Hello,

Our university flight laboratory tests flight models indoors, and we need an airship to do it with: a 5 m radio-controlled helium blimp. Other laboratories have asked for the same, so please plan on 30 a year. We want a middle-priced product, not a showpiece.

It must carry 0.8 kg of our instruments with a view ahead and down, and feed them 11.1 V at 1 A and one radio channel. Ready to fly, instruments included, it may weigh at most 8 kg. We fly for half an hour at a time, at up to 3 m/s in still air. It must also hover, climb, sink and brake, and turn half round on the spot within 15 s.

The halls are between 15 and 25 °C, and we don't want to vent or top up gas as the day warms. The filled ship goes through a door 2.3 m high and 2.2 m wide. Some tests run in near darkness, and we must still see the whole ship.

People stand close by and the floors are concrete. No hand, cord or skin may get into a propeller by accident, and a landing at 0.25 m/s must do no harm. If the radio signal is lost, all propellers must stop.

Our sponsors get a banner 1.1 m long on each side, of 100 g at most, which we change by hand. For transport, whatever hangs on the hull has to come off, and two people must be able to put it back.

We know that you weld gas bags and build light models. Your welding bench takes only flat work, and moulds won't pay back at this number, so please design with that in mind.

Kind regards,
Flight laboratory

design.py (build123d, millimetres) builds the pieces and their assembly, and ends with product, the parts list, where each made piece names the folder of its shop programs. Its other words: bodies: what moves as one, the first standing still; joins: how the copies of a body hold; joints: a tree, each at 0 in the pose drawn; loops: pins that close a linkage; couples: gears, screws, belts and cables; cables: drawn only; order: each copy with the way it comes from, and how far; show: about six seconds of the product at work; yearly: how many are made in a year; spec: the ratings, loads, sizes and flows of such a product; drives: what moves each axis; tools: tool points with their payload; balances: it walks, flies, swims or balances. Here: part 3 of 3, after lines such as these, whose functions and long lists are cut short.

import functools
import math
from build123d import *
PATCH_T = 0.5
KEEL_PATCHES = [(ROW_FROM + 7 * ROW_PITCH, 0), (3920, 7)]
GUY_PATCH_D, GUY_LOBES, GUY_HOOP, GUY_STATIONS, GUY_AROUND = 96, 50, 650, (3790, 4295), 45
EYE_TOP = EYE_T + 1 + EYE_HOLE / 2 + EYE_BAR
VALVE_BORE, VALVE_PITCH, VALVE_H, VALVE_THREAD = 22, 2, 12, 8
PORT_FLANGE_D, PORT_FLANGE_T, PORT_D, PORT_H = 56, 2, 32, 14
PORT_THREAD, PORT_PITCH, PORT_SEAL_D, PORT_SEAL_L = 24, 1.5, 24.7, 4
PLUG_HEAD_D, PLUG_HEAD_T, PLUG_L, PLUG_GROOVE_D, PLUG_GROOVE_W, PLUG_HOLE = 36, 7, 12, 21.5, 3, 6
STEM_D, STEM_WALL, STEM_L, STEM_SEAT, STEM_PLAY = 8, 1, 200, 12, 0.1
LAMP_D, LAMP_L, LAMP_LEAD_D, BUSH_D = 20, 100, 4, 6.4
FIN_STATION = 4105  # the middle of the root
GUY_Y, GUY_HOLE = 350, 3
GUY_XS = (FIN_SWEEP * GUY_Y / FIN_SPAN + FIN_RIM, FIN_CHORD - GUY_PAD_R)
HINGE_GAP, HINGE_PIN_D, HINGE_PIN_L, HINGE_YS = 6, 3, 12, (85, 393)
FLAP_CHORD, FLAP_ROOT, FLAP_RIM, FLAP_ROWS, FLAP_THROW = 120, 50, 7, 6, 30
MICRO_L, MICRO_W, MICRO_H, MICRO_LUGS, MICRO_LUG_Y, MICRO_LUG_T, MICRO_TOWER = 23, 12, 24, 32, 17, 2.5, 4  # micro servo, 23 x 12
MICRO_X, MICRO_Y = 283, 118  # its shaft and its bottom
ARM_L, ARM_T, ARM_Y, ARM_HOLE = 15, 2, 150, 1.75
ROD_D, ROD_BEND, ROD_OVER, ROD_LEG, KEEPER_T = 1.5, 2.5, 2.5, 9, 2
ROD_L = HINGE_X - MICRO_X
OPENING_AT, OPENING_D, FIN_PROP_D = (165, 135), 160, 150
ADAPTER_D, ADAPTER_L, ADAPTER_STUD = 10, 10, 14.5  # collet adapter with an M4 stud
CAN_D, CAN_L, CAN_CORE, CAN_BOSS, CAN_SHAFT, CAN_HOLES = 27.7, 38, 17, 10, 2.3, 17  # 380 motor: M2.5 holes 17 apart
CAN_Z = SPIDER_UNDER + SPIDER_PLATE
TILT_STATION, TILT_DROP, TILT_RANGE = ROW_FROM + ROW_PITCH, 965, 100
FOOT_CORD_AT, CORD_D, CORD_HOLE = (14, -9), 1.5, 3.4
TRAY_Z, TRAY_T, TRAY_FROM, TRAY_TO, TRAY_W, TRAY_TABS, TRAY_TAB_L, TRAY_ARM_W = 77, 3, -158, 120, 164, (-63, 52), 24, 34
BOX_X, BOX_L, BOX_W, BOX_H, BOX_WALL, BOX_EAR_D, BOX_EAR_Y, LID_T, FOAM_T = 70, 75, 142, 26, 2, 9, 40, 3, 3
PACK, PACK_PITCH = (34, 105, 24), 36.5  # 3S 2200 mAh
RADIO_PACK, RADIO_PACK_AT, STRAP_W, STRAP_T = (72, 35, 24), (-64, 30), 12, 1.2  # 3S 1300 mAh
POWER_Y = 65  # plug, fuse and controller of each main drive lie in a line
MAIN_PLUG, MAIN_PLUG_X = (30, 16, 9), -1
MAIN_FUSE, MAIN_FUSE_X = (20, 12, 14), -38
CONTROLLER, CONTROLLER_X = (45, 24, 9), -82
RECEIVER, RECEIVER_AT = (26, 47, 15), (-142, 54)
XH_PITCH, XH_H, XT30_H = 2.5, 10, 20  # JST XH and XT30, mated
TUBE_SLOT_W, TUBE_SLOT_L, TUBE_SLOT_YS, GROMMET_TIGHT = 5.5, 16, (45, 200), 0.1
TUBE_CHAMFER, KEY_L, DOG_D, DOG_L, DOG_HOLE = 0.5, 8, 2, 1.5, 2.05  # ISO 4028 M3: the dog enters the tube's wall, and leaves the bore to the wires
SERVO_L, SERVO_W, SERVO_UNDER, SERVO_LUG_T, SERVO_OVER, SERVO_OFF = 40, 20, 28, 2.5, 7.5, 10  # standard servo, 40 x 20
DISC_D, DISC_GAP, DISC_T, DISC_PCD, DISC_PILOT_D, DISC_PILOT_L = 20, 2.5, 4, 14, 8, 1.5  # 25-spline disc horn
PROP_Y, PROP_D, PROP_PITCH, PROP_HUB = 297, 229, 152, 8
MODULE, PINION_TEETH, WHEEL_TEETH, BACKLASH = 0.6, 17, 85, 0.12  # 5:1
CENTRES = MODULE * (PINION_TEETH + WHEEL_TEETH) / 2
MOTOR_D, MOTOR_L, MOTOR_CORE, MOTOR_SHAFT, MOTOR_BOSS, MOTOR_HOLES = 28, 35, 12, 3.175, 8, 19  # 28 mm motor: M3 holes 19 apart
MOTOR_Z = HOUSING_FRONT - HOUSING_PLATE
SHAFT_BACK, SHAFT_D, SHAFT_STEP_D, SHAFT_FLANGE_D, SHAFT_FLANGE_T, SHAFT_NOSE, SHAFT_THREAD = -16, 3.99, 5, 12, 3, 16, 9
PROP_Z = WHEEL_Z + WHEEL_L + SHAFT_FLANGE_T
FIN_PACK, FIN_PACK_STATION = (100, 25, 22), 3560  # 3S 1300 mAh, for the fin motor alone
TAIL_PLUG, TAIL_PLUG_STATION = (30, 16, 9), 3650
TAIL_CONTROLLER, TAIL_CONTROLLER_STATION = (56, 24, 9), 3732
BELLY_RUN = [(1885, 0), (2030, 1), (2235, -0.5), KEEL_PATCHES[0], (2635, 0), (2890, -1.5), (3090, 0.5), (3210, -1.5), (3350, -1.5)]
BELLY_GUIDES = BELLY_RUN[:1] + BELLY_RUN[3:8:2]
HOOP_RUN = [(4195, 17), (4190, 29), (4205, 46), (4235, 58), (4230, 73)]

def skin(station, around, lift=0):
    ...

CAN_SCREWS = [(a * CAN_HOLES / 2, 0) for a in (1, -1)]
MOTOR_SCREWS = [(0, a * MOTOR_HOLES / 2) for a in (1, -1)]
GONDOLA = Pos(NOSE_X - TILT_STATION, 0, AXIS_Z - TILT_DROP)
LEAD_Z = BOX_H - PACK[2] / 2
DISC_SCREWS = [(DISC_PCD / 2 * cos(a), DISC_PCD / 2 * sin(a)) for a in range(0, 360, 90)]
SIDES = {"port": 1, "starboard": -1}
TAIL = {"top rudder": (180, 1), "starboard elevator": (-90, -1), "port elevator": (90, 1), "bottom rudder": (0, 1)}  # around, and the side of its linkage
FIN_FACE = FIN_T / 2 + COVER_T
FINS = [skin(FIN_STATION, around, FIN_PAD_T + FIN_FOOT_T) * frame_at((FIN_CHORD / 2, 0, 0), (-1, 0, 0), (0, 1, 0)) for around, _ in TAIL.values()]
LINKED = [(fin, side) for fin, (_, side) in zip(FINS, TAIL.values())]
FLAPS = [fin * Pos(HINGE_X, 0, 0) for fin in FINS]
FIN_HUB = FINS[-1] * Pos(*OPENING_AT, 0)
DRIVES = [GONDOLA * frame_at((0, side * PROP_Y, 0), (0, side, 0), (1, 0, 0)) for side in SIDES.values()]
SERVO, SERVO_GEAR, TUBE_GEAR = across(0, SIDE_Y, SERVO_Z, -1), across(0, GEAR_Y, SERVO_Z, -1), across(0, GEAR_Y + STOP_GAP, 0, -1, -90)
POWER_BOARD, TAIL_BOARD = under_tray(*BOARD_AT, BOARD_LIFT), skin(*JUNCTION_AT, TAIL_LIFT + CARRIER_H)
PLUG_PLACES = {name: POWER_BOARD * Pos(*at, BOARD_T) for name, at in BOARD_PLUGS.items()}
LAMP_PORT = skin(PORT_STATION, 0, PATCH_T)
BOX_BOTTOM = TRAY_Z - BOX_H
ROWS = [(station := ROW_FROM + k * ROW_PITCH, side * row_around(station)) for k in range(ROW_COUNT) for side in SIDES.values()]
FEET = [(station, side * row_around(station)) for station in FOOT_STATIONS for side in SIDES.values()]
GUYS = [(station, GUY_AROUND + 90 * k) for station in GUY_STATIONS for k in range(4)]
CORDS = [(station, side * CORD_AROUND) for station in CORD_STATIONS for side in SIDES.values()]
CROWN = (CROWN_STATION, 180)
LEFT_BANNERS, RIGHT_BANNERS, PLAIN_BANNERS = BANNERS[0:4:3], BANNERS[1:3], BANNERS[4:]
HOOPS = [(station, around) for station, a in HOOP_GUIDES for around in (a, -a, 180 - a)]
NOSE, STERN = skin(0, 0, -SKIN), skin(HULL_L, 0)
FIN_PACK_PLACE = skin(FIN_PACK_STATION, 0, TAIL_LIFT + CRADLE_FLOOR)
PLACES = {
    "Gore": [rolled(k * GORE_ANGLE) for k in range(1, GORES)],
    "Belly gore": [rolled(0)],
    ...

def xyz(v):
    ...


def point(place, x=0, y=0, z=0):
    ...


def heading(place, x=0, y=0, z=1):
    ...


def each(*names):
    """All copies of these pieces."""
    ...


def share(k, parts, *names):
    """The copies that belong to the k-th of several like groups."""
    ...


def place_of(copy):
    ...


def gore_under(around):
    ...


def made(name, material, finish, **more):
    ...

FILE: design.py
def bought(name, what, finish=None, grams=None, material=None, **more):
    return {name: {key: value for key, value in {"bought": what, "finish": finish, "grams": grams, "material": material, **more}.items() if value}}


def thread(male, d, pitch, z0, z1, at=(0, 0)):
    return {"male": male, "d": d, "pitch": pitch, "from": [*at, z0], "to": [*at, z1]}


WHITE, SEAM, PATCH, TAN = "#f1eee6 glossy plastic", "#ddd8c9 plastic", "#c3bca4 plastic", "#c8bb98 plastic"
FILM, RIB, BLACK, GREY = "translucent white plastic", "#d2d0d2 paint", "black plastic", "#85868a plastic"
ALU, BARE = "aluminium 6061-T6", "aluminium"
VALVE_UNIT = "inflation valve, 22 mm bore, with flange and sealing screw cap"
HINGE_UNIT = "pinned nylon hinge point 3 mm"
FLAP_SERVO_UNIT = "micro servo 5 V, metal gears, potentiometer, 0.3 N m stall, 300 deg/s"
TILT_SERVO_UNIT = "standard servo 5 V, 270 degrees, metal gears, potentiometer, 2.4 N m stall, with disc horn"
FIN_MOTOR_UNIT = "brushed motor 380, 12 V 70 W, 1600 rpm/V, with suppression capacitors"
MAIN_MOTOR_UNIT = "brushless inrunner motor 2835, 3600 Kv, 11.1 V 150 W, sensorless"
TILT_BEARING_UNIT, SHAFT_BEARING_UNIT = "flanged ball bearing F6700ZZ 10x15x4", "flanged ball bearing MF84ZZ 4x8x3"

pieces = {
    **made("Gore", "fabric", WHITE), **made("Belly gore", "fabric", WHITE), **made("Seam tape", "fabric", SEAM),
    **made("Nose cap", "fabric", WHITE), **made("Tail cap", "fabric", WHITE),
    **made("Belly patch", "fabric", PATCH), **made("Guy patch", "fabric", PATCH), **made("Banner tape", "fabric", TAN), **made("Cord patch", "fabric", PATCH),
    **made("Left banner tape", "fabric", TAN), **made("Right banner tape", "fabric", TAN),
    **made("Nose patch", "fabric", PATCH), **made("Valve patch", "fabric", PATCH), **made("Port patch", "fabric", PATCH),
    **made("Line eye", "PA12", "#e6e1d3 plastic"), **made("Cable clip", "PA12", "#e6e1d3 plastic"),
    **bought("Nose ballast", "shot bag 213 g with hook-and-loop back", "#b0aa8e plastic", 213, "fabric"),
    **bought("Tail ballast", "shot bag 112 g with hook-and-loop back", WHITE, 112, "fabric"),
    **bought("Tray ballast", "shot bag 400 g with hook-and-loop back", WHITE, 400, "fabric"),
    **bought("Fill valve", VALVE_UNIT, TAN, 9, "PVC", threads=[thread(False, VALVE_BORE, VALVE_PITCH, VALVE_H, 1)]),
    **bought("Valve cap", VALVE_UNIT, TAN, 6, "PVC", threads=[thread(True, VALVE_BORE, VALVE_PITCH, 0, -VALVE_THREAD)]),
    **made("Lamp port", "PVC", TAN, threads=[thread(False, PORT_THREAD, PORT_PITCH, PORT_H - PORT_SEAL_L, 0)]),
    **made("Lamp plug", "PVC", TAN, threads=[thread(True, PORT_THREAD, PORT_PITCH, -PLUG_GROOVE_W, -PLUG_L)]),
    **bought("Port seal", "ORING 21x2"), **made("Lamp stem", ALU, BARE),
    **bought("Lamp", "sealed LED tube lamp 12 V 6 W, 20 x 100", "white plastic", 35, "PC"), **bought("Lead bush", "silicone bush for a 4 mm lead in a 6 mm hole", "white rubber", 0.3, "silicone"),

    **made("Fin frame", "plywood", RIB), **made("Bottom fin frame", "plywood", RIB), **made("Flap frame", "plywood", RIB), **made("Fin foot", "plywood", "white paint"),
    **made("Fin cover", "PET", FILM), **made("Bottom fin cover", "PET", FILM), **made("Flap cover", "PET", FILM),
    **bought("Fin pad", "self-adhesive hook-and-loop tape, both halves, 56 wide", WHITE, 14, "fabric"),
    **made("Flap horn", "ABS", BLACK), **made("Pushrod", "stainless steel 304", "stainless steel"),
    **bought("Rod keeper", "silicone push-on keeper for 1.5 mm rod", "black rubber", 0.03, "silicone"),
    **bought("Hinge fork", HINGE_UNIT, "white plastic", 0.2, "PA6"), **bought("Hinge tongue", HINGE_UNIT, "white plastic", 0.2, "PA6"),
    **bought("Flap servo", FLAP_SERVO_UNIT, BLACK, 13, "ABS"), **bought("Flap servo arm", FLAP_SERVO_UNIT, BLACK, 1, "PA6"),
    **made("Fin motor mount", "PA12", "white plastic"),
    **bought("Fin motor", FIN_MOTOR_UNIT, "blackened steel", 50, "steel DC01", threads=[thread(False, 2.5, 0.45, 0, -5, at) for at in CAN_SCREWS]),
    **bought("Fin motor rotor", FIN_MOTOR_UNIT, "steel", 22, "steel C45"),
    **bought("Propeller adapter", "collet propeller adapter, 2.3 mm shaft to M4", BARE, 2, ALU, threads=[thread(True, 4, 0.7, -ADAPTER_STUD, -PROP_HUB + 1)]),
    **bought("Fin propeller", "reversible propeller 150 x 75", BLACK, 4, "PA6"),
    **made("Fin pack cradle", "PA12", BLACK), **bought("Fin pack strap", "hook-and-loop strap 12 x 160", "#b8b2a2 plastic", 2, "fabric"),
    **bought("Fin pack", "lithium polymer battery pack 3S 11.1 V 1.3 Ah, slim, with 15 A protection board and thermistor", BLACK, 115, "PVC"),
    **bought("Tail plug", "XT60 plug pair 30 A, on foam tape", "#c89a28 plastic", 7, "PA6"),
    **bought("Tail fuse", "in-line holder with mini blade fuse 10 A, on foam tape", "white plastic", 6, "PA6"),
    **bought("Tail controller", "reversing brushed motor controller 11.1 V 15 A with current limit set to 10 A, low-voltage cut-off, failsafe, and a bullet plug and a bullet socket for the motor's leads, on foam tape", "#d8d8e0 plastic", 20, "PVC"),
    **made("Tail board carrier", "PA12", "white plastic"), **made("Tail board", "FR4", "white plastic"), **made("Tail plate", "PET", "white plastic"),
    **bought("Tail pad", "self-adhesive hook-and-loop tape, both halves, cut to the tail plate", WHITE, 13, "fabric"),

    **bought("Foot pad", "self-adhesive hook-and-loop disc, both halves, 44 across", "#6d5a48 plastic", 2, "fabric"),
    **made("Gondola foot", "PA12", "#6b665e plastic"), **made("Side frame", ALU, BARE), **made("Spacer", ALU, BARE), **made("Tray", "plywood", "white paint"),
    **made("Battery box", "PA12", GREY), **made("Battery hatch", "ABS", GREY), **made("Hatch foam", "foam", "black foam"), **bought("Hatch insert", "INSERT M3x5"),
    **bought("Payload insert", "INSERT M3x3"),
    **bought("Main pack", "lithium polymer battery pack 3S 11.1 V 2.2 Ah with 20 A protection board and thermistor", "#30343c plastic", 185, "PVC"),
    **bought("Radio pack", "lithium polymer battery pack 3S 11.1 V 1.3 Ah with 15 A protection board and thermistor", "#a01848 plastic", 115, "PVC"),
    **bought("Pack strap", "hook-and-loop strap 12 x 160", "#7a1838 plastic", 2, "fabric"),
    **bought("Main plug", "XT60 plug pair 30 A", "#c89a28 plastic", 7, "PA6"),
    **bought("Main fuse", "in-line holder with mini blade fuse 20 A", BLACK, 6, "PA6"),
    **bought("Main controller", "reversing brushless motor controller 11.1 V 30 A with failsafe, low-voltage cut-off and bullet sockets, on foam tape", "#d8d8e0 plastic", 26, "PVC"),
    **bought("Receiver", "radio receiver 2.4 GHz, 10 channels, one of them an on-off output, 5 V, with failsafe, on foam tape", BLACK, 16, "ABS"),
    **made("Power board", "FR4", "blue plastic"), **bought("Board spacer", "nylon spacer 3.2 x 6 x 5", "white plastic", 0.12, "PA6"),
    **bought("Power socket", "XT30 board socket with plug, 15 A", "#c89a28 plastic", 2, "PA6"),
    **{name: piece for kind, ways in (("Lamp", 2), ("Servo", 3), ("Payload", 4), ("Tail", 7), ("Receiver", 12))
       for name, piece in bought(f"{kind} socket", f"JST XH socket with keyed plug, {ways} ways, 3 A", "white plastic", ways / 4, "PA6").items()},

    **made("Tilt tube", "aluminium 7075-T6", BARE), **made("Tube collar", ALU, BARE), **made("Tube gear", ALU, BARE), **made("Stop plate", ALU, BARE), **made("Servo gear", "acetal (POM)", BLACK),
    **bought("Tilt bearing", TILT_BEARING_UNIT, "steel", 1.2, "bearing steel 100Cr6"), **bought("Tilt bearing inner ring", TILT_BEARING_UNIT, "steel", 1, "bearing steel 100Cr6"),
    **bought("Key screw", "dog-point set screw ISO 4028 M3 x 8", "blackened steel", 0.3, "bolt steel 23MnB4", threads=[thread(True, 3, 0.5, 0, DOG_L - KEY_L)]),
    **bought("Slot grommet", "oval cable grommet 16 x 5.5", "black rubber", 0.15, "rubber"),
    **bought("Tilt servo", TILT_SERVO_UNIT, BLACK, 56, "ABS"),
    **bought("Tilt servo horn", TILT_SERVO_UNIT, BARE, 8, ALU, threads=[thread(False, 3, 0.5, 0, -DISC_T, at) for at in DISC_SCREWS]),

    **made("Gear housing", ALU, BARE), **made("Pinion", "brass C360", "brass"), **made("Gear wheel", "acetal (POM)", "white plastic"),
    **made("Gear case plate", ALU, BARE), **made("Gear cover", "PA12", BLACK),
    **made("Propeller shaft", "stainless steel 303", "stainless steel", threads=[thread(True, 4, 0.7, PROP_Z + SHAFT_NOSE, PROP_Z + SHAFT_NOSE - SHAFT_THREAD)]),
    **made("Shaft collar", ALU, BARE), **bought("Wheel pin", "slotted spring pin ISO 8752 2 x 14", "blackened steel", 0.2, "spring steel"),
    **bought("Main motor", MAIN_MOTOR_UNIT, "black paint", 62, ALU, threads=[thread(False, 3, 0.5, 0, -5, at) for at in MOTOR_SCREWS]),
    **bought("Main motor rotor", MAIN_MOTOR_UNIT, "steel", 20, "steel C45"),
    **bought("Shaft bearing", SHAFT_BEARING_UNIT, "steel", 0.4, "bearing steel 100Cr6"), **bought("Shaft bearing inner ring", SHAFT_BEARING_UNIT, "steel", 0.3, "bearing steel 100Cr6"),
    **bought("Port propeller", "carbon propeller 9 x 6, right-handed", "#303032 plastic", 10, "PA6-GF30"),
    **bought("Starboard propeller", "carbon propeller 9 x 6, left-handed", "#303032 plastic", 10, "PA6-GF30"),
    **made("Ring strut", "PA12", BLACK), **made("Spoke clip", "PA12", BLACK), **made("Guard ring", "aluminium 5052-H32", "#e4e2da paint"),
    **bought("Spoke", "pultruded glass-fibre rod 5 mm", "#e4e2da plastic", 4.7, "PA6-GF30"),

    # Screws in tapped metal get medium thread lock; those of servo and hatch, which pass through ABS, have a nylon patch instead. All nuts have a nylon insert.
    **{name: {"bought": standard} for standard, names in {
        "ISO7380 M2.5x6": ["Fin motor screw"], "ISO7380 M3x6": ["Servo screw"], "ISO7380 M3x8": ["Motor screw", "Plate screw", "Hatch screw", "Post screw"],
        "ISO7380 M3x12": ["Foot screw", "Gear screw", "Strut screw"], "ISO7380 M3x16": ["Board screw", "Mount screw"], "ISO4762 M3x20": ["Pinch screw"],
        "ISO4762 M4x12": ["Hub screw"], "TAPPING 2.9x9.5": ["Box screw", "Carrier screw", "Cover screw"], "ISO4026 M3x3": ["Collar set screw", "Pinion set screw"],
        "ISO4026 M3x5": ["Tube set screw"], "ISO10511 M3": ["Board nut", "Mount nut", "Strut nut"], "ISO10511 M4": ["Propeller nut"],
        "ISO7089 M3": ["Post washer", "Board washer", "Mount washer"], "ISO7089 M4": ["Propeller washer"]}.items() for name in names},
}

# ---- Bodies, joints and drives

bodies = {
    "airship": [],
    "thrust tube": each("Tilt tube", "Slot grommet", "Tilt bearing inner ring", "Tube collar", "Tube set screw", "Key screw", "Tube gear", "Hub screw", "Stop plate", "Plate screw", "Gear housing",
                        "Pinch screw", "Main motor", "Motor screw", "Gear case plate", "Gear cover", "Cover screw", "Shaft bearing", "Ring strut", "Strut screw", "Strut nut",
                        "Spoke", "Spoke clip", "Guard ring"),
    "tilt servo gear": each("Tilt servo horn", "Servo gear", "Gear screw"),
    "fin rotor": [*each("Fin motor rotor", "Propeller adapter", "Fin propeller"), *share(2, 3, "Propeller washer", "Propeller nut")],
    "valve cap": each("Valve cap"),
}


def hinge(name, on, moves, place, axis=(0, 0, 1), **more):
    return {"name": name, "type": "hinge", "on": on, "moves": moves, "at": xyz(place.position), "axis": xyz(heading(place, *axis)), **more}


joints = [
    hinge("tilt", "airship", "thrust tube", GONDOLA, (0, -1, 0), range=[-TILT_RANGE, TILT_RANGE]),
    hinge("tilt servo", "airship", "tilt servo gear", SERVO_GEAR),
    hinge("fin propeller", "airship", "fin rotor", FIN_HUB),
    {**hinge("fill valve", "airship", "valve cap", place_of("Valve cap-1"), range=[0, 360 * VALVE_THREAD / VALVE_PITCH]), "type": "screw", "pitch": VALVE_PITCH, "comes_out": True},  # the lamp's plug unscrews likewise, but only for service
]
couples = [{"follows": "tilt servo", "drive": "tilt", "ratio": -1, "between": ["Servo gear-1", "Tube gear-1"]}]
drives = [
    {"joint": "tilt", "by": ["Tilt servo-1", "Tilt servo horn-1"], "rated": 1, "peak": 2.2, "speed": 200},
    {"joint": "fin propeller", "by": ["Fin motor-1", "Fin motor rotor-1"], "rated": 0.03, "peak": 0.05, "speed": 14000 * 6},
]
loops = []

for k, side in enumerate(SIDES):
    bodies[f"{side} propeller"] = [f"{side.capitalize()} propeller-1", *share(k, 3, "Propeller washer", "Propeller nut"),
                                   *share(k, 2, "Propeller shaft", "Gear wheel", "Wheel pin", "Shaft bearing inner ring", "Shaft collar", "Collar set screw")]
    bodies[f"{side} rotor"] = share(k, 2, "Main motor rotor", "Pinion", "Pinion set screw")
    joints += [hinge(f"{side} propeller", "thrust tube", f"{side} propeller", DRIVES[k]), hinge(f"{side} motor", "thrust tube", f"{side} rotor", PLACES["Pinion"][k])]
    couples.append({"follows": f"{side} motor", "drive": f"{side} propeller", "ratio": -WHEEL_TEETH / PINION_TEETH, "between": share(k, 2, "Pinion", "Gear wheel")})
    drives.append({"joint": f"{side} propeller", "by": share(k, 2, "Main motor", "Main motor rotor"), "rated": 0.1, "peak": 0.16, "speed": 7000 * 6})

for k, flap in enumerate(TAIL):
    bodies[flap] = share(k, 4, "Flap frame", "Flap cover", "Flap horn", "Hinge tongue")
    bodies[f"{flap} arm"] = share(k, 4, "Flap servo arm")
    bodies[f"{flap} rod"] = share(k, 4, "Pushrod", "Rod keeper")
    rod = PLACES["Pushrod"][k] * Pos(0, -ROD_OVER - ARM_T / 2, 0)
    joints += [hinge(flap, "airship", flap, FLAPS[k] * Pos(0, HINGE_YS[0], 0), (0, 1, 0), range=[-FLAP_THROW, FLAP_THROW]),
               hinge(f"{flap} servo", "airship", f"{flap} arm", FINS[k] * Pos(MICRO_X, MICRO_Y + MICRO_H, 0), (0, 1, 0)),
               hinge(f"{flap} rod", f"{flap} arm", f"{flap} rod", rod, (0, 1, 0))]
    loops.append({"between": [f"{flap} rod", flap], "at": xyz(point(rod, ROD_L)), "axis": xyz(heading(rod, 0, 1, 0))})
    drives.append({"joint": flap, "by": share(k, 4, "Flap servo", "Flap servo arm"), "rated": 0.12, "peak": 0.3, "speed": 300})

# ---- Joins. The film is welded by radio frequency, and the banner tapes by their coated backs; glue is contact cement, epoxy, the covering's own adhesive, or a self-adhesive tape.

SHELL, FRAMES = each("Gore", "Belly gore"), each("Fin frame", "Bottom fin frame")
FIN_COVERS = each("Fin cover", "Bottom fin cover")

def paired(first, second, how):
    """Each copy of the first list with its own of the second, which may serve several."""
    return [[copy, second[k * len(second) // len(first)], how] for k, copy in enumerate(first)]


def on_skin(name, spots, how="weld"):
    return paired(each(name), [gore_under(around) for _, around in spots], how)


joins = [
    *paired(SHELL, SHELL[1:] + SHELL[:1], "weld"), *paired(each("Seam tape"), SHELL, "weld"), *paired(each("Seam tape"), SHELL[-1:] + SHELL[:-1], "weld"),
    *paired(SHELL, each("Nose cap"), "weld"), *paired(SHELL, each("Tail cap"), "weld"),
    *on_skin("Belly patch", ROWS + KEEL_PATCHES), *on_skin("Guy patch", GUYS), *on_skin("Cord patch", [*CORDS, CROWN]),
    *on_skin("Banner tape", PLAIN_BANNERS), *on_skin("Left banner tape", LEFT_BANNERS), *on_skin("Right banner tape", RIGHT_BANNERS),
    *paired(each("Nose patch", "Valve patch", "Port patch"), each("Belly gore"), "weld"),
    *paired(each("Line eye", "Fill valve", "Lamp port"), each("Guy patch", "Cord patch", "Nose cap", "Valve patch", "Port patch"), "glue"),
    *paired(each("Cable clip"), [*(f"Belly patch-{len(ROWS) + 1}" if at in KEEL_PATCHES else "Belly gore-1" for at in BELLY_GUIDES),
                                 *(gore_under(around) for _, around in HOOPS)], "glue"),
    *paired(each("Lamp plug", "Lamp"), each("Lamp stem"), "glue"), ["Lead bush-1", "Lamp plug-1", "press"],
    # hook-and-loop: each half is glued to its own side, and the halves peel apart, so that bags, fins and gondola come off; a pad is both halves
    *paired(each("Nose ballast", "Tail ballast"), each("Nose patch", "Tail cap"), "glue"), *paired(each("Tray ballast"), each("Tray"), "glue"),
    *on_skin("Fin pad", [(FIN_STATION, around + 2) for around, _ in TAIL.values()], "glue"), *paired(each("Fin foot"), each("Fin pad"), "glue"),
    *paired(each("Foot pad"), [each("Belly patch")[ROWS.index(at)] for at in FEET], "glue"), *paired(each("Gondola foot"), each("Foot pad"), "glue"),

    *paired(each("Fin foot"), FRAMES, "glue"), *paired(FIN_COVERS, FRAMES, "glue"), *paired(each("Hinge fork"), FRAMES, "glue"),
    *paired(each("Flap servo"), FRAMES, "glue"),  # hot-melt, which peels off when a servo is changed
    *(join for name in ("Flap cover", "Flap horn", "Hinge tongue") for join in paired(each(name), each("Flap frame"), "glue")),
    *paired(each("Rod keeper"), each("Pushrod"), "press"),
    ["Propeller adapter-1", "Fin motor rotor-1", "press"],  # a collet, which the propeller's nut draws shut
    *paired(each("Fin pack cradle", "Tail plug", "Tail fuse", "Tail controller", "Tail board carrier"), each("Tail plate"), "glue"),
    *paired(each("Tail plate"), each("Tail pad"), "glue"), *paired(each("Tail pad"), each("Belly gore"), "glue"),  # hook-and-loop, as above
    *paired(each("Fin pack", "Fin pack cradle"), each("Fin pack strap"), "tie"),
    *paired(each("Main plug", "Main fuse", "Main controller", "Receiver"), each("Tray"), "glue"),  # a plug pair is one piece here; only its fixed half is taped down
    *paired(each("Radio pack", "Tray"), each("Pack strap"), "tie"), *paired(each("Hatch foam"), each("Battery hatch"), "glue"),
    *paired(each("Hatch insert", "Payload insert"), each("Battery box", "Battery hatch"), "press"),  # knurled, and melted in with a hot iron
    # a socket is one piece with its plug, which pulls out of it
    *paired(POWER_SOCKETS := [*each("Power socket", "Payload socket", "Lamp socket", "Receiver socket"), "Tail socket-1", *each("Servo socket")[:3]], each("Power board"), "solder"),
    *paired(TAIL_SOCKETS := ["Tail socket-2", *each("Servo socket")[3:]], each("Tail board"), "solder"),
    *paired(each("Tilt bearing"), each("Side frame"), "press"),
    *paired(each("Shaft bearing"), each("Gear housing"), "press"), *paired(each("Wheel pin"), each("Propeller shaft"), "press"),
    *paired(each("Slot grommet"), each("Tilt tube"), "press"), *paired(each("Gear housing", "Tube gear", "Ring strut"), each("Tilt tube"), "clamp"),
    *paired(each("Ring strut"), each("Guard ring"), "glue"), *paired(each("Spoke clip"), each("Guard ring"), "glue"),
    *paired(each("Spoke"), each("Spoke clip"), "glue"), *paired(each("Spoke"), each("Gear housing"), "glue"),
]

# ---- Order of assembly

def put(names, way=(0, 0, 1), travel=30, place=None):
    """One step; the way is given in the first copy's own frame, or in that of place."""
    return {"put": list(names), "from": xyz(heading(place or place_of(names[0]), *way)), "travel": travel}


def singly(names, way=(0, 0, 1), travel=30):
    return [put([name], way, travel) for name in names]


def group(name, first, *steps):
    return {"group": name, "steps": [{"put": first}, *steps]}


UP, DOWN, X_PLUS, X_MINUS, Y_PLUS, Y_MINUS = (0, 0, 1), (0, 0, -1), (1, 0, 0), (-1, 0, 0), (0, 1, 0), (0, -1, 0)


def fin_steps(k, name):
    fin, side = LINKED[k]
    mine = lambda *names: share(k, 4, *names)
    covers, flap_covers = FIN_COVERS[2 * k:2 * k + 2], mine("Flap cover")
    steps = [put(covers[:1], UP), put(covers[1:], DOWN), put(mine("Fin foot"), DOWN), put(mine("Fin pad"), DOWN),
             put(mine("Flap servo", "Flap servo arm"), (0, 0, side), 40, fin),
             *(put(pair, X_PLUS, 30, fin) for pair in zip(mine("Hinge fork"), mine("Hinge tongue"))),
             put([f"@{name}"], X_PLUS, 40, fin), put(mine("Pushrod"), Y_PLUS, 15), put(mine("Rod keeper"), DOWN, 8)]
    aside = [group(name, mine("Flap frame"), put(flap_covers[:1], UP), put(flap_covers[1:], DOWN), put(mine("Flap horn"), Y_PLUS))]
    if fin is FINS[-1]:
        aside.append(group("fin drive", each("Fin motor mount"), put(each("Fin motor", "Fin motor rotor"), DOWN), put(each("Fin motor screw")),
                           put(each("Propeller adapter"), DOWN), put(each("Fin propeller"), DOWN), *singly(share(2, 3, "Propeller washer", "Propeller nut"))))
        steps += [put(["@fin drive"], UP, 40, fin), put(each("Mount screw")), put(each("Mount washer")), put(each("Mount nut"))]
    return [*aside, group(f"{name} fin", [FRAMES[k]], *steps)]


def drive_steps(k, side):
    mine, drive = lambda *names: share(k, 2, *names), DRIVES[k]
    return [group(f"{side} shaft", mine("Propeller shaft"), put(mine("Gear wheel"), DOWN, 60), put(mine("Wheel pin"), UP, 20)),
            group(f"{side} drive", mine("Gear housing"), *(put(pair, DOWN, 10) for pair in zip(mine("Shaft bearing"), mine("Shaft bearing inner ring"))),
                  put(mine("Main motor", "Main motor rotor"), DOWN, 45), put(mine("Gear case plate")), put(mine("Motor screw")), put(mine("Pinion")),
                  put(mine("Pinion set screw"), UP, 10), put([f"@{side} shaft"], UP, 50, drive), put(mine("Shaft collar")), put(mine("Collar set screw"), UP, 10),
                  put(mine("Gear cover"), UP, 45), put(mine("Cover screw")),
                  *singly(mine("Spoke")), *singly(mine("Spoke clip"), X_PLUS), put(mine("Guard ring")), put(mine("Ring strut"), DOWN),
                  put([f"{side.capitalize()} propeller-1"]), *singly(share(k, 3, "Propeller washer", "Propeller nut")))]


def side_steps(k):
    """The feet and screws that draw one side frame onto the spacers."""
    return [*singly(each("Gondola foot")[k::2], Y_PLUS), *singly(each("Foot screw", "Post washer", "Post screw")[k::2])]


def mount_steps(k, side):
    return [put([f"@{side} drive"], X_PLUS, 100, DRIVES[k]), *singly(share(k, 2, "Pinch screw", "Strut screw", "Strut nut"))]


def gore_group(gore):
    """A gore gets its patches while it still lies alone under the welder."""
    patches = [a for a, b, how in joins if b == gore and how == "weld" and a.rpartition("-")[0].lower().endswith(("patch", "banner tape"))]
    return group(gore.lower(), [gore], *singly(patches))


order = [
    group("power board", each("Power board"), put(POWER_SOCKETS)),
    group("tail board", each("Tail board"), put(TAIL_SOCKETS)),
    group("junction", each("Tail board carrier"), put(["@tail board"], UP, 30, TAIL_BOARD), put(each("Carrier screw"))),
    group("tail units", each("Tail plate"), put(each("Tail pad"), DOWN), *singly(each("Fin pack cradle", "Tail plug", "Tail fuse", "Tail controller")),
          put(["@junction"], UP, 30, TAIL_BOARD)),
    group("lamp", each("Lamp plug"), {"put": each("Port seal"), "in_place": "opened"}, put(each("Lamp stem")), put(each("Lamp")), put(each("Lead bush"))),
    group("box", each("Battery box"), put(each("Hatch insert"))),
    group("hatch", each("Battery hatch"), put(each("Payload insert")), put(each("Hatch foam"))),
    group("tray", each("Tray"), put(["@box"], DOWN, 30, GONDOLA), put(each("Box screw")), put(each("Board spacer")), put(["@power board"], DOWN, 30, GONDOLA),
          put(each("Board screw")), put(each("Board washer")), put(each("Board nut")), put(each("Main plug", "Main fuse", "Main controller", "Receiver"))),
    group("tube", each("Tilt tube"), put(each("Tube gear"), DOWN, 180), put(["Key screw-1"], UP, 15), put(each("Hub screw"), UP, 20), put(each("Stop plate"), DOWN, 180),
          put(each("Plate screw")), *singly(each("Tube collar"), DOWN, 150), put(["Key screw-2"], UP, 15)),
    group("port side", ["Side frame-1"], put(["Tilt bearing-1", "Tilt bearing inner ring-1"], DOWN), put(each("Tilt servo", "Tilt servo horn"), UP, 50),
          put(each("Servo screw")), put(each("Servo gear")), put(each("Gear screw"))),
    group("starboard side", ["Side frame-2"], put(["Tilt bearing-2", "Tilt bearing inner ring-2"], DOWN)),
    *(step for k, side in enumerate(SIDES) for step in drive_steps(k, side)),
    group("gondola", ["@port side"], put(each("Spacer"), Y_MINUS, 20, GONDOLA), *side_steps(0), put(["@tray"], Y_MINUS, 60, GONDOLA), put(["@tube"], Y_MINUS, 150, GONDOLA),
          put(["@starboard side"], Y_MINUS, 150, GONDOLA), *side_steps(1), put(each("Tube set screw"), UP, 12), *(step for k, side in enumerate(SIDES) for step in mount_steps(k, side)),
          put(each("Slot grommet"), X_MINUS, 8)),
    *(step for k, name in enumerate(TAIL) for step in fin_steps(k, name)),
    *map(gore_group, SHELL),

    {"put": ["@belly gore-1"]}, put(each("Nose cap"), X_MINUS, 60), put(each("Tail cap"), X_PLUS, 60),
    *(put([f"@{gore.lower()}"], UP, 900, place_of(gore)) for gore in each("Gore")), *singly(each("Seam tape"), UP, 900),
    *singly(each("Fill valve", "Lamp port", "Line eye", "Cable clip")),
    put(["@lamp"], UP, STEM_L + LAMP_L, LAMP_PORT), put(each("Valve cap")),
    *(put([f"@{name} fin"], Y_PLUS, 60, fin) for name, fin in zip(TAIL, FINS)),
    put(["@tail units"], UP, 60, FIN_PACK_PLACE),
    *singly(each("Foot pad")), put(["@gondola"], DOWN, 60, GONDOLA),
    {**put(each("Main pack")), "path": [[0, 0, -BOX_H - 1], [100, 0, 0]]}, put(["@hatch"], DOWN, 15, GONDOLA), put(each("Hatch screw"), UP, 15),
    put(each("Radio pack"), UP, 40), {"put": each("Pack strap"), "in_place": "threaded"}, put(each("Fin pack")), {"put": each("Fin pack strap"), "in_place": "threaded"},
    *singly(each("Nose ballast", "Tail ballast")), {**put(each("Tray ballast")), "path": [[0, 0, 4], [160, 0, 0]]},
]

# ---- Cables and lines

def lead(d, finish, *corners):
    """A cable along a line of corners, each rounded. A corner is a point on the airship, or (body, point)."""
    owners, points = zip(*(c if isinstance(c, tuple) else ("airship", c) for c in corners))
    legs = [b - a for a, b in zip(points, points[1:])]
    rooms = [leg.length * (0.9 if k in (0, len(legs) - 1) else 0.48) for k, leg in enumerate(legs)]
    through = [(owners[0], points[0], legs[0])]
    for k, (before, after) in enumerate(zip(legs, legs[1:])):
        trim = min(rooms[k], rooms[k + 1], max(8, 5 * d * math.tan(math.radians(before.get_angle(after) / 2))))
        through += [(owners[k + 1], points[k + 1] - before.normalized() * trim, before), (owners[k + 1], points[k + 1] + after.normalized() * trim, after)]
    through.append((owners[-1], points[-1], legs[-1]))
    return {"d": d, "finish": finish, "through": [[body, xyz(at), xyz(way.normalized())] for body, at, way in through]}


def loom(d, finishes, *corners):
    """Several cores side by side along one line of corners."""
    legs = [(b - a).normalized() for a, b in zip(corners, corners[1:])]
    across, sides = legs[0].cross(Vector(0, 0, 1) if abs(legs[0].Z) < 0.7 else Vector(1, 0, 0)), []
    for before, after in zip(legs[:1] + legs, legs + legs[-1:]):
        way = (before + after).normalized()
        across = (across - way * across.dot(way)).normalized()
        sides.append(across)
    return [lead(d, finish, *(at + side * d * (k - (len(finishes) - 1) / 2) for at, side in zip(corners, sides))) for k, finish in enumerate(finishes)]


def over_skin(spots, lift=4.4, aside=(0, 0)):
    """Corners that follow the skin from spot to spot, six degrees apart at most."""
    corners = []
    for (s0, a0), (s1, a1) in zip(spots, spots[1:]):
        n = max(1, math.ceil(abs(a1 - a0) / 6))
        corners += [(s0 + (s1 - s0) * k / n, a0 + (a1 - a0) * k / n) for k in range(n)]
    return [point(skin(s, a, lift), *aside) for s, a in corners + [spots[-1]]]


def g(x, y, z):
    return point(GONDOLA, x, y, z)


def out_of(socket, rise, height=XH_H):
    """The top of a plug, and a corner straight above it."""
    return [point(socket, z=height), point(socket, z=height + rise)]


def into(socket, rise, height=XH_H):
    return out_of(socket, rise, height)[::-1]


def main_cables(k, side):
    y, pack_x, z = side * POWER_Y, BOX_X - side * PACK_PITCH / 2, BOX_BOTTOM + LEAD_Z
    tube = lambda x, y, z=0: ("thrust tube", g(x, side * y, z))
    back, (slot_in, slot_out), motor_y = CONTROLLER_X - CONTROLLER[0] / 2, TUBE_SLOT_YS, PROP_Y - CENTRES
    return [
        *loom(2.5, PAIR, g(pack_x, side * PACK[1] / 2, z), g(pack_x, y, z), g(BOX_X - BOX_L / 2 - 6, y, z), g(MAIN_PLUG_X + MAIN_PLUG[0] / 2, y, TRAY_Z - 7)),
        *loom(2.5, PAIR, g(MAIN_PLUG_X - MAIN_PLUG[0] / 2, y, TRAY_Z - 5), g(MAIN_FUSE_X + MAIN_FUSE[0] / 2, y, TRAY_Z - 5)),
        *loom(2.5, PAIR, g(MAIN_FUSE_X - MAIN_FUSE[0] / 2, y, TRAY_Z - 5), g(CONTROLLER_X + CONTROLLER[0] / 2, y, TRAY_Z - 5)),
        *loom(1, (BROWN, ORANGE), g(CONTROLLER_X + 10, y, TRAY_Z - CONTROLLER[2]), g(CONTROLLER_X + 10, y, 42), *into(PLACES["Servo socket"][1 + k], 18)),
        lead(4, DARK, g(back, y, TRAY_Z - 5), g(back - 18, y, TRAY_Z - 5), g(back - 18, y, 15), g(-75, side * 14, -12),  # three phases in a sleeve, slack for the tilt
             tube(-20, slot_in - 28), tube(0, slot_in + 7.5), tube(0, slot_out - 7), tube(-44, slot_out + 38), tube(-44, motor_y + 8), tube(MOTOR_Z - MOTOR_L, motor_y + 8)),
    ]


def servo_lead(k, socket, spots):
    fin, side = LINKED[k]
    return loom(1, TRIPLE, *out_of(socket, 12), point(socket, -25, -8, XH_H + 12), *over_skin(spots, aside=(1.6 if k % 2 else -1.6, 0)),
                point(fin, 258, 3, side * 34), point(fin, 264, 6, side * 12), point(fin, 272, 35, side * 5.2), point(fin, 272, MICRO_Y, side * 4.8))


RED, BROWN, ORANGE, DARK, CORD = "#8a2a20 rubber", "#4a3428 rubber", "#9a6428 rubber", "black rubber", "#e8e4d8 plastic"
PAIR, TRIPLE = (RED, DARK), (BROWN, RED, ORANGE)
TO_STARBOARD = [(3750, -4), (3820, -3), (3955, -9.5), (4140, -8.5)]
TO_PORT = [(3750, -3.5), (3785, -1.5), (3850, 8), (3930, 13), (4140, 12)]
TAIL_SOCKET, (YAW_SOCKET, *FLAP_SOCKETS) = PLACES["Tail socket"][1], PLACES["Servo socket"][3:]
TAIL_PLUG_AT, TAIL_FUSE_AT, TAIL_CONTROLLER_AT = map(place_of, each("Tail plug", "Tail fuse", "Tail controller"))
HANDLING_LINE = 1050  # too short to reach the propellers
FIN_MOTOR_WAY = [(4, 42), (25, 30), (85, 30), (100, CAN_Z + CAN_L + 15), (OPENING_AT[1] - 6, CAN_Z + CAN_L + 15), (OPENING_AT[1] - 6, CAN_Z + CAN_L)]

# Rails
#   port drive       11.1 V, 20 A fuse    Main pack-1 > Main plug-1 > Main fuse-1 > Main controller-1 (30 A, reversing) > Main motor-1 (9 A, 14 A at most)
#   starboard drive  11.1 V, 20 A fuse    Main pack-2 > Main plug-2 > Main fuse-2 > Main controller-2 (30 A, reversing) > Main motor-2
#   fin drive        11.1 V, 10 A fuse    Fin pack > Tail plug > Tail fuse > Tail controller > Fin motor, on leads of 1 mm2 (6 A; the controller holds its 28 A stall to 10)
#   radio            11.1 V, 7.5 A fuse   Radio pack > Power board and its main switch (4 A at most), which feeds these four:
#     gondola        5 V, 3 A converter   Receiver (0.1 A) and Tilt servo (1.9 A at stall)
#     tail           11.1 V, 2 A fuse     tail cable (7 x 0.25 mm2) > Tail board > its own 5 V, 3 A converter > four Flap servos (0.7 A each at stall)
#     lamp           11.1 V, 1.1 A fuse   transistor > Lamp (0.5 A)
#     payload        11.1 V, 1.1 A fuse   Payload socket (1 A)
# Signals: the Receiver's ten channels pass through the Power board to both Main controllers, the Tilt servo, the lamp's transistor and the Payload socket, and through
# the Tail board to the Tail controller and each Flap servo. Each servo reads its own potentiometer. Each motor's pack meets the radio's minus only through its controller's
# one signal lead, so that no motor current returns that way.
# Stop: the transmitter's cut switch, loss of signal, or the board's switch takes the pulses away, and all three controllers stop their motors.
# The tape strips that hold the leads to skin and fins, and the ties that hold them to the tray, aren't drawn
cables = [
    *(cable for k, side in enumerate(SIDES.values()) for cable in main_cables(k, side)),
    *loom(2, PAIR, g(RADIO_PACK_AT[0] + RADIO_PACK[0] / 2, RADIO_PACK_AT[1], 65), g(-13, RADIO_PACK_AT[1], 65), g(-13, RADIO_PACK_AT[1], 35), *into(PLUG_PLACES["pack"], 15, XT30_H)),
    lead(4, DARK, g(RECEIVER_AT[0], RECEIVER_AT[1] - RECEIVER[1] / 2, 69), g(RECEIVER_AT[0], 12, 69), g(RECEIVER_AT[0], -22, 30), *into(PLUG_PLACES["receiver"], 30)),
    *loom(1, TRIPLE, point(SERVO, -SERVO_OFF - SERVO_L / 2, 0, -22), point(SERVO, -75, -14, -22), g(-80, 60, 28), *into(PLUG_PLACES["tilt"], 30)),
    lead(LAMP_LEAD_D, CORD, *out_of(PLUG_PLACES["lamp"], 18), g(3, -33, 42), g(3, -33, 98), g(150, -20, 100), point(LAMP_PORT, -60, 0, 48), point(LAMP_PORT, z=48), point(PLACES["Lamp"][0])),
    lead(4.5, BROWN, *out_of(PLUG_PLACES["tail"], 16), g(-175, -20, 50), *over_skin([(1790, -0.3), *BELLY_RUN, (3485, -8), (3570, -8.5)]),
         point(TAIL_SOCKET, 32, 0, XH_H + 16), *into(TAIL_SOCKET, 16)),
    *loom(2.5, PAIR, point(FIN_PACK_PLACE, -FIN_PACK[0] / 2, 0, FIN_PACK[2] / 2), point(TAIL_PLUG_AT, TAIL_PLUG[0] / 2, 0, 5)),
    *loom(2.5, PAIR, point(TAIL_PLUG_AT, -TAIL_PLUG[0] / 2, 0, 5), point(TAIL_FUSE_AT, MAIN_FUSE[0] / 2, 0, 5)),
    *loom(2.5, PAIR, point(TAIL_FUSE_AT, -MAIN_FUSE[0] / 2, 0, 5), point(TAIL_CONTROLLER_AT, TAIL_CONTROLLER[0] / 2, 0, 5)),
    *loom(1, (BROWN, ORANGE), *out_of(YAW_SOCKET, 12), point(TAIL_CONTROLLER_AT, 20, 0, 26), point(TAIL_CONTROLLER_AT, 20, 0, TAIL_CONTROLLER[2])),
    *loom(2.5, PAIR, point(TAIL_CONTROLLER_AT, -TAIL_CONTROLLER[0] / 2, 0, 4.5), *over_skin([(3820, -0.5), (3955, -7), (4075, -7.5)]),
          *(point(FINS[-1], OPENING_AT[0], y, z) for y, z in FIN_MOTOR_WAY)),
    *servo_lead(0, FLAP_SOCKETS[0], [*TO_PORT, *HOOP_RUN, (4290, 83), (4290, 97), *((s, 180 - a) for s, a in reversed(HOOP_RUN))]),
    *servo_lead(1, FLAP_SOCKETS[1], [*TO_STARBOARD, *((s, -a) for s, a in HOOP_RUN)]),
    *servo_lead(2, FLAP_SOCKETS[2], [*TO_PORT, *HOOP_RUN]),
    *servo_lead(3, FLAP_SOCKETS[3], [*TO_STARBOARD, (4185, -8)]),
    # sixteen guy lines, four cords that back the gondola's pads, and the handling line; their knots and sliding tensioners aren't drawn
    *(lead(1, CORD, point(fin, x, GUY_Y, side * FIN_FACE), skin(station, around - side * GUY_AROUND, PATCH_T + EYE_TOP).position)
      for fin, (around, _) in zip(FINS, TAIL.values()) for x, station in zip(GUY_XS, GUY_STATIONS) for side in (1, -1)),
    *(lead(CORD_D, CORD, point(foot, 0, *FOOT_CORD_AT), point(foot, -12, *FOOT_CORD_AT), *over_skin([(s0 + 5, a0 * 1.5), (s1, a1 * 0.9)], 3), skin(s1, a1, PATCH_T + EYE_TOP).position)
      for foot, (s0, a0), (s1, a1) in zip(PLACES["Gondola foot"], FEET, CORDS)),
    lead(4, CORD, point(NOSE, z=EYE_TOP), point(NOSE, z=35), point(NOSE, z=40) + Vector(0, 0, -HANDLING_LINE)),
]

SPIN = {"port propeller": 1, "starboard propeller": -1}


def flying(turns, tilt, rudder, elevator, yaw):
    """The rudders' and the elevators' axes point outward, so that each pair turns opposite ways. Positive rudder and yaw both turn the nose to starboard."""
    return {**{name: way * 360 * turns for name, way in SPIN.items()}, "tilt": tilt, "fin propeller": -360 * yaw,
            "top rudder": rudder, "bottom rudder": -rudder, "port elevator": elevator, "starboard elevator": -elevator}


product = {
    "name": "Indoor research blimp, 5 m (helium airship)",
    "yearly": 30,
    "pieces": pieces,
    "bodies": bodies,
    "joins": joins,
    "joints": joints,
    "couples": couples,
    "loops": loops,
    "drives": drives,
    "tools": [{"on": "Battery hatch-1", "at": xyz(g(BOX_X, 0, BOX_BOTTOM - LID_T)), "payload_kg": 0.8}],  # in place of the tray's two bags; it sees ahead and down
    "balances": True,  # 7.14 m3 of helium lift 7.46 kg at 18 C, and the bags trim the ship to that, level
    "cables": cables,
    "order": order,
    "show": [
        {"light": True, "seconds": 0.4},
        {"move": flying(3, 90, 0, 0, 0), "seconds": 1.4},  # climb
        {"move": flying(7, 0, 0, 25, 0), "seconds": 1.2},  # level off
        {"move": flying(11, 0, 30, 0, 4), "seconds": 1.1},  # turn one way
        {"move": flying(15, -60, -30, -25, 0), "seconds": 1.4},  # turn back and sink
        {"move": flying(17, 0, 0, 0, 0), "seconds": 0.8},
        {"move": flying(14, 0, 0, 0, 0), "seconds": 0.8},  # brake, with the propellers astern
    ],
    "spec": {"grams": 8000, "size": [5000, None, None], "volts": 11.1, "watts": 90, "run_hours": 0.5, "use": "indoor"},
}
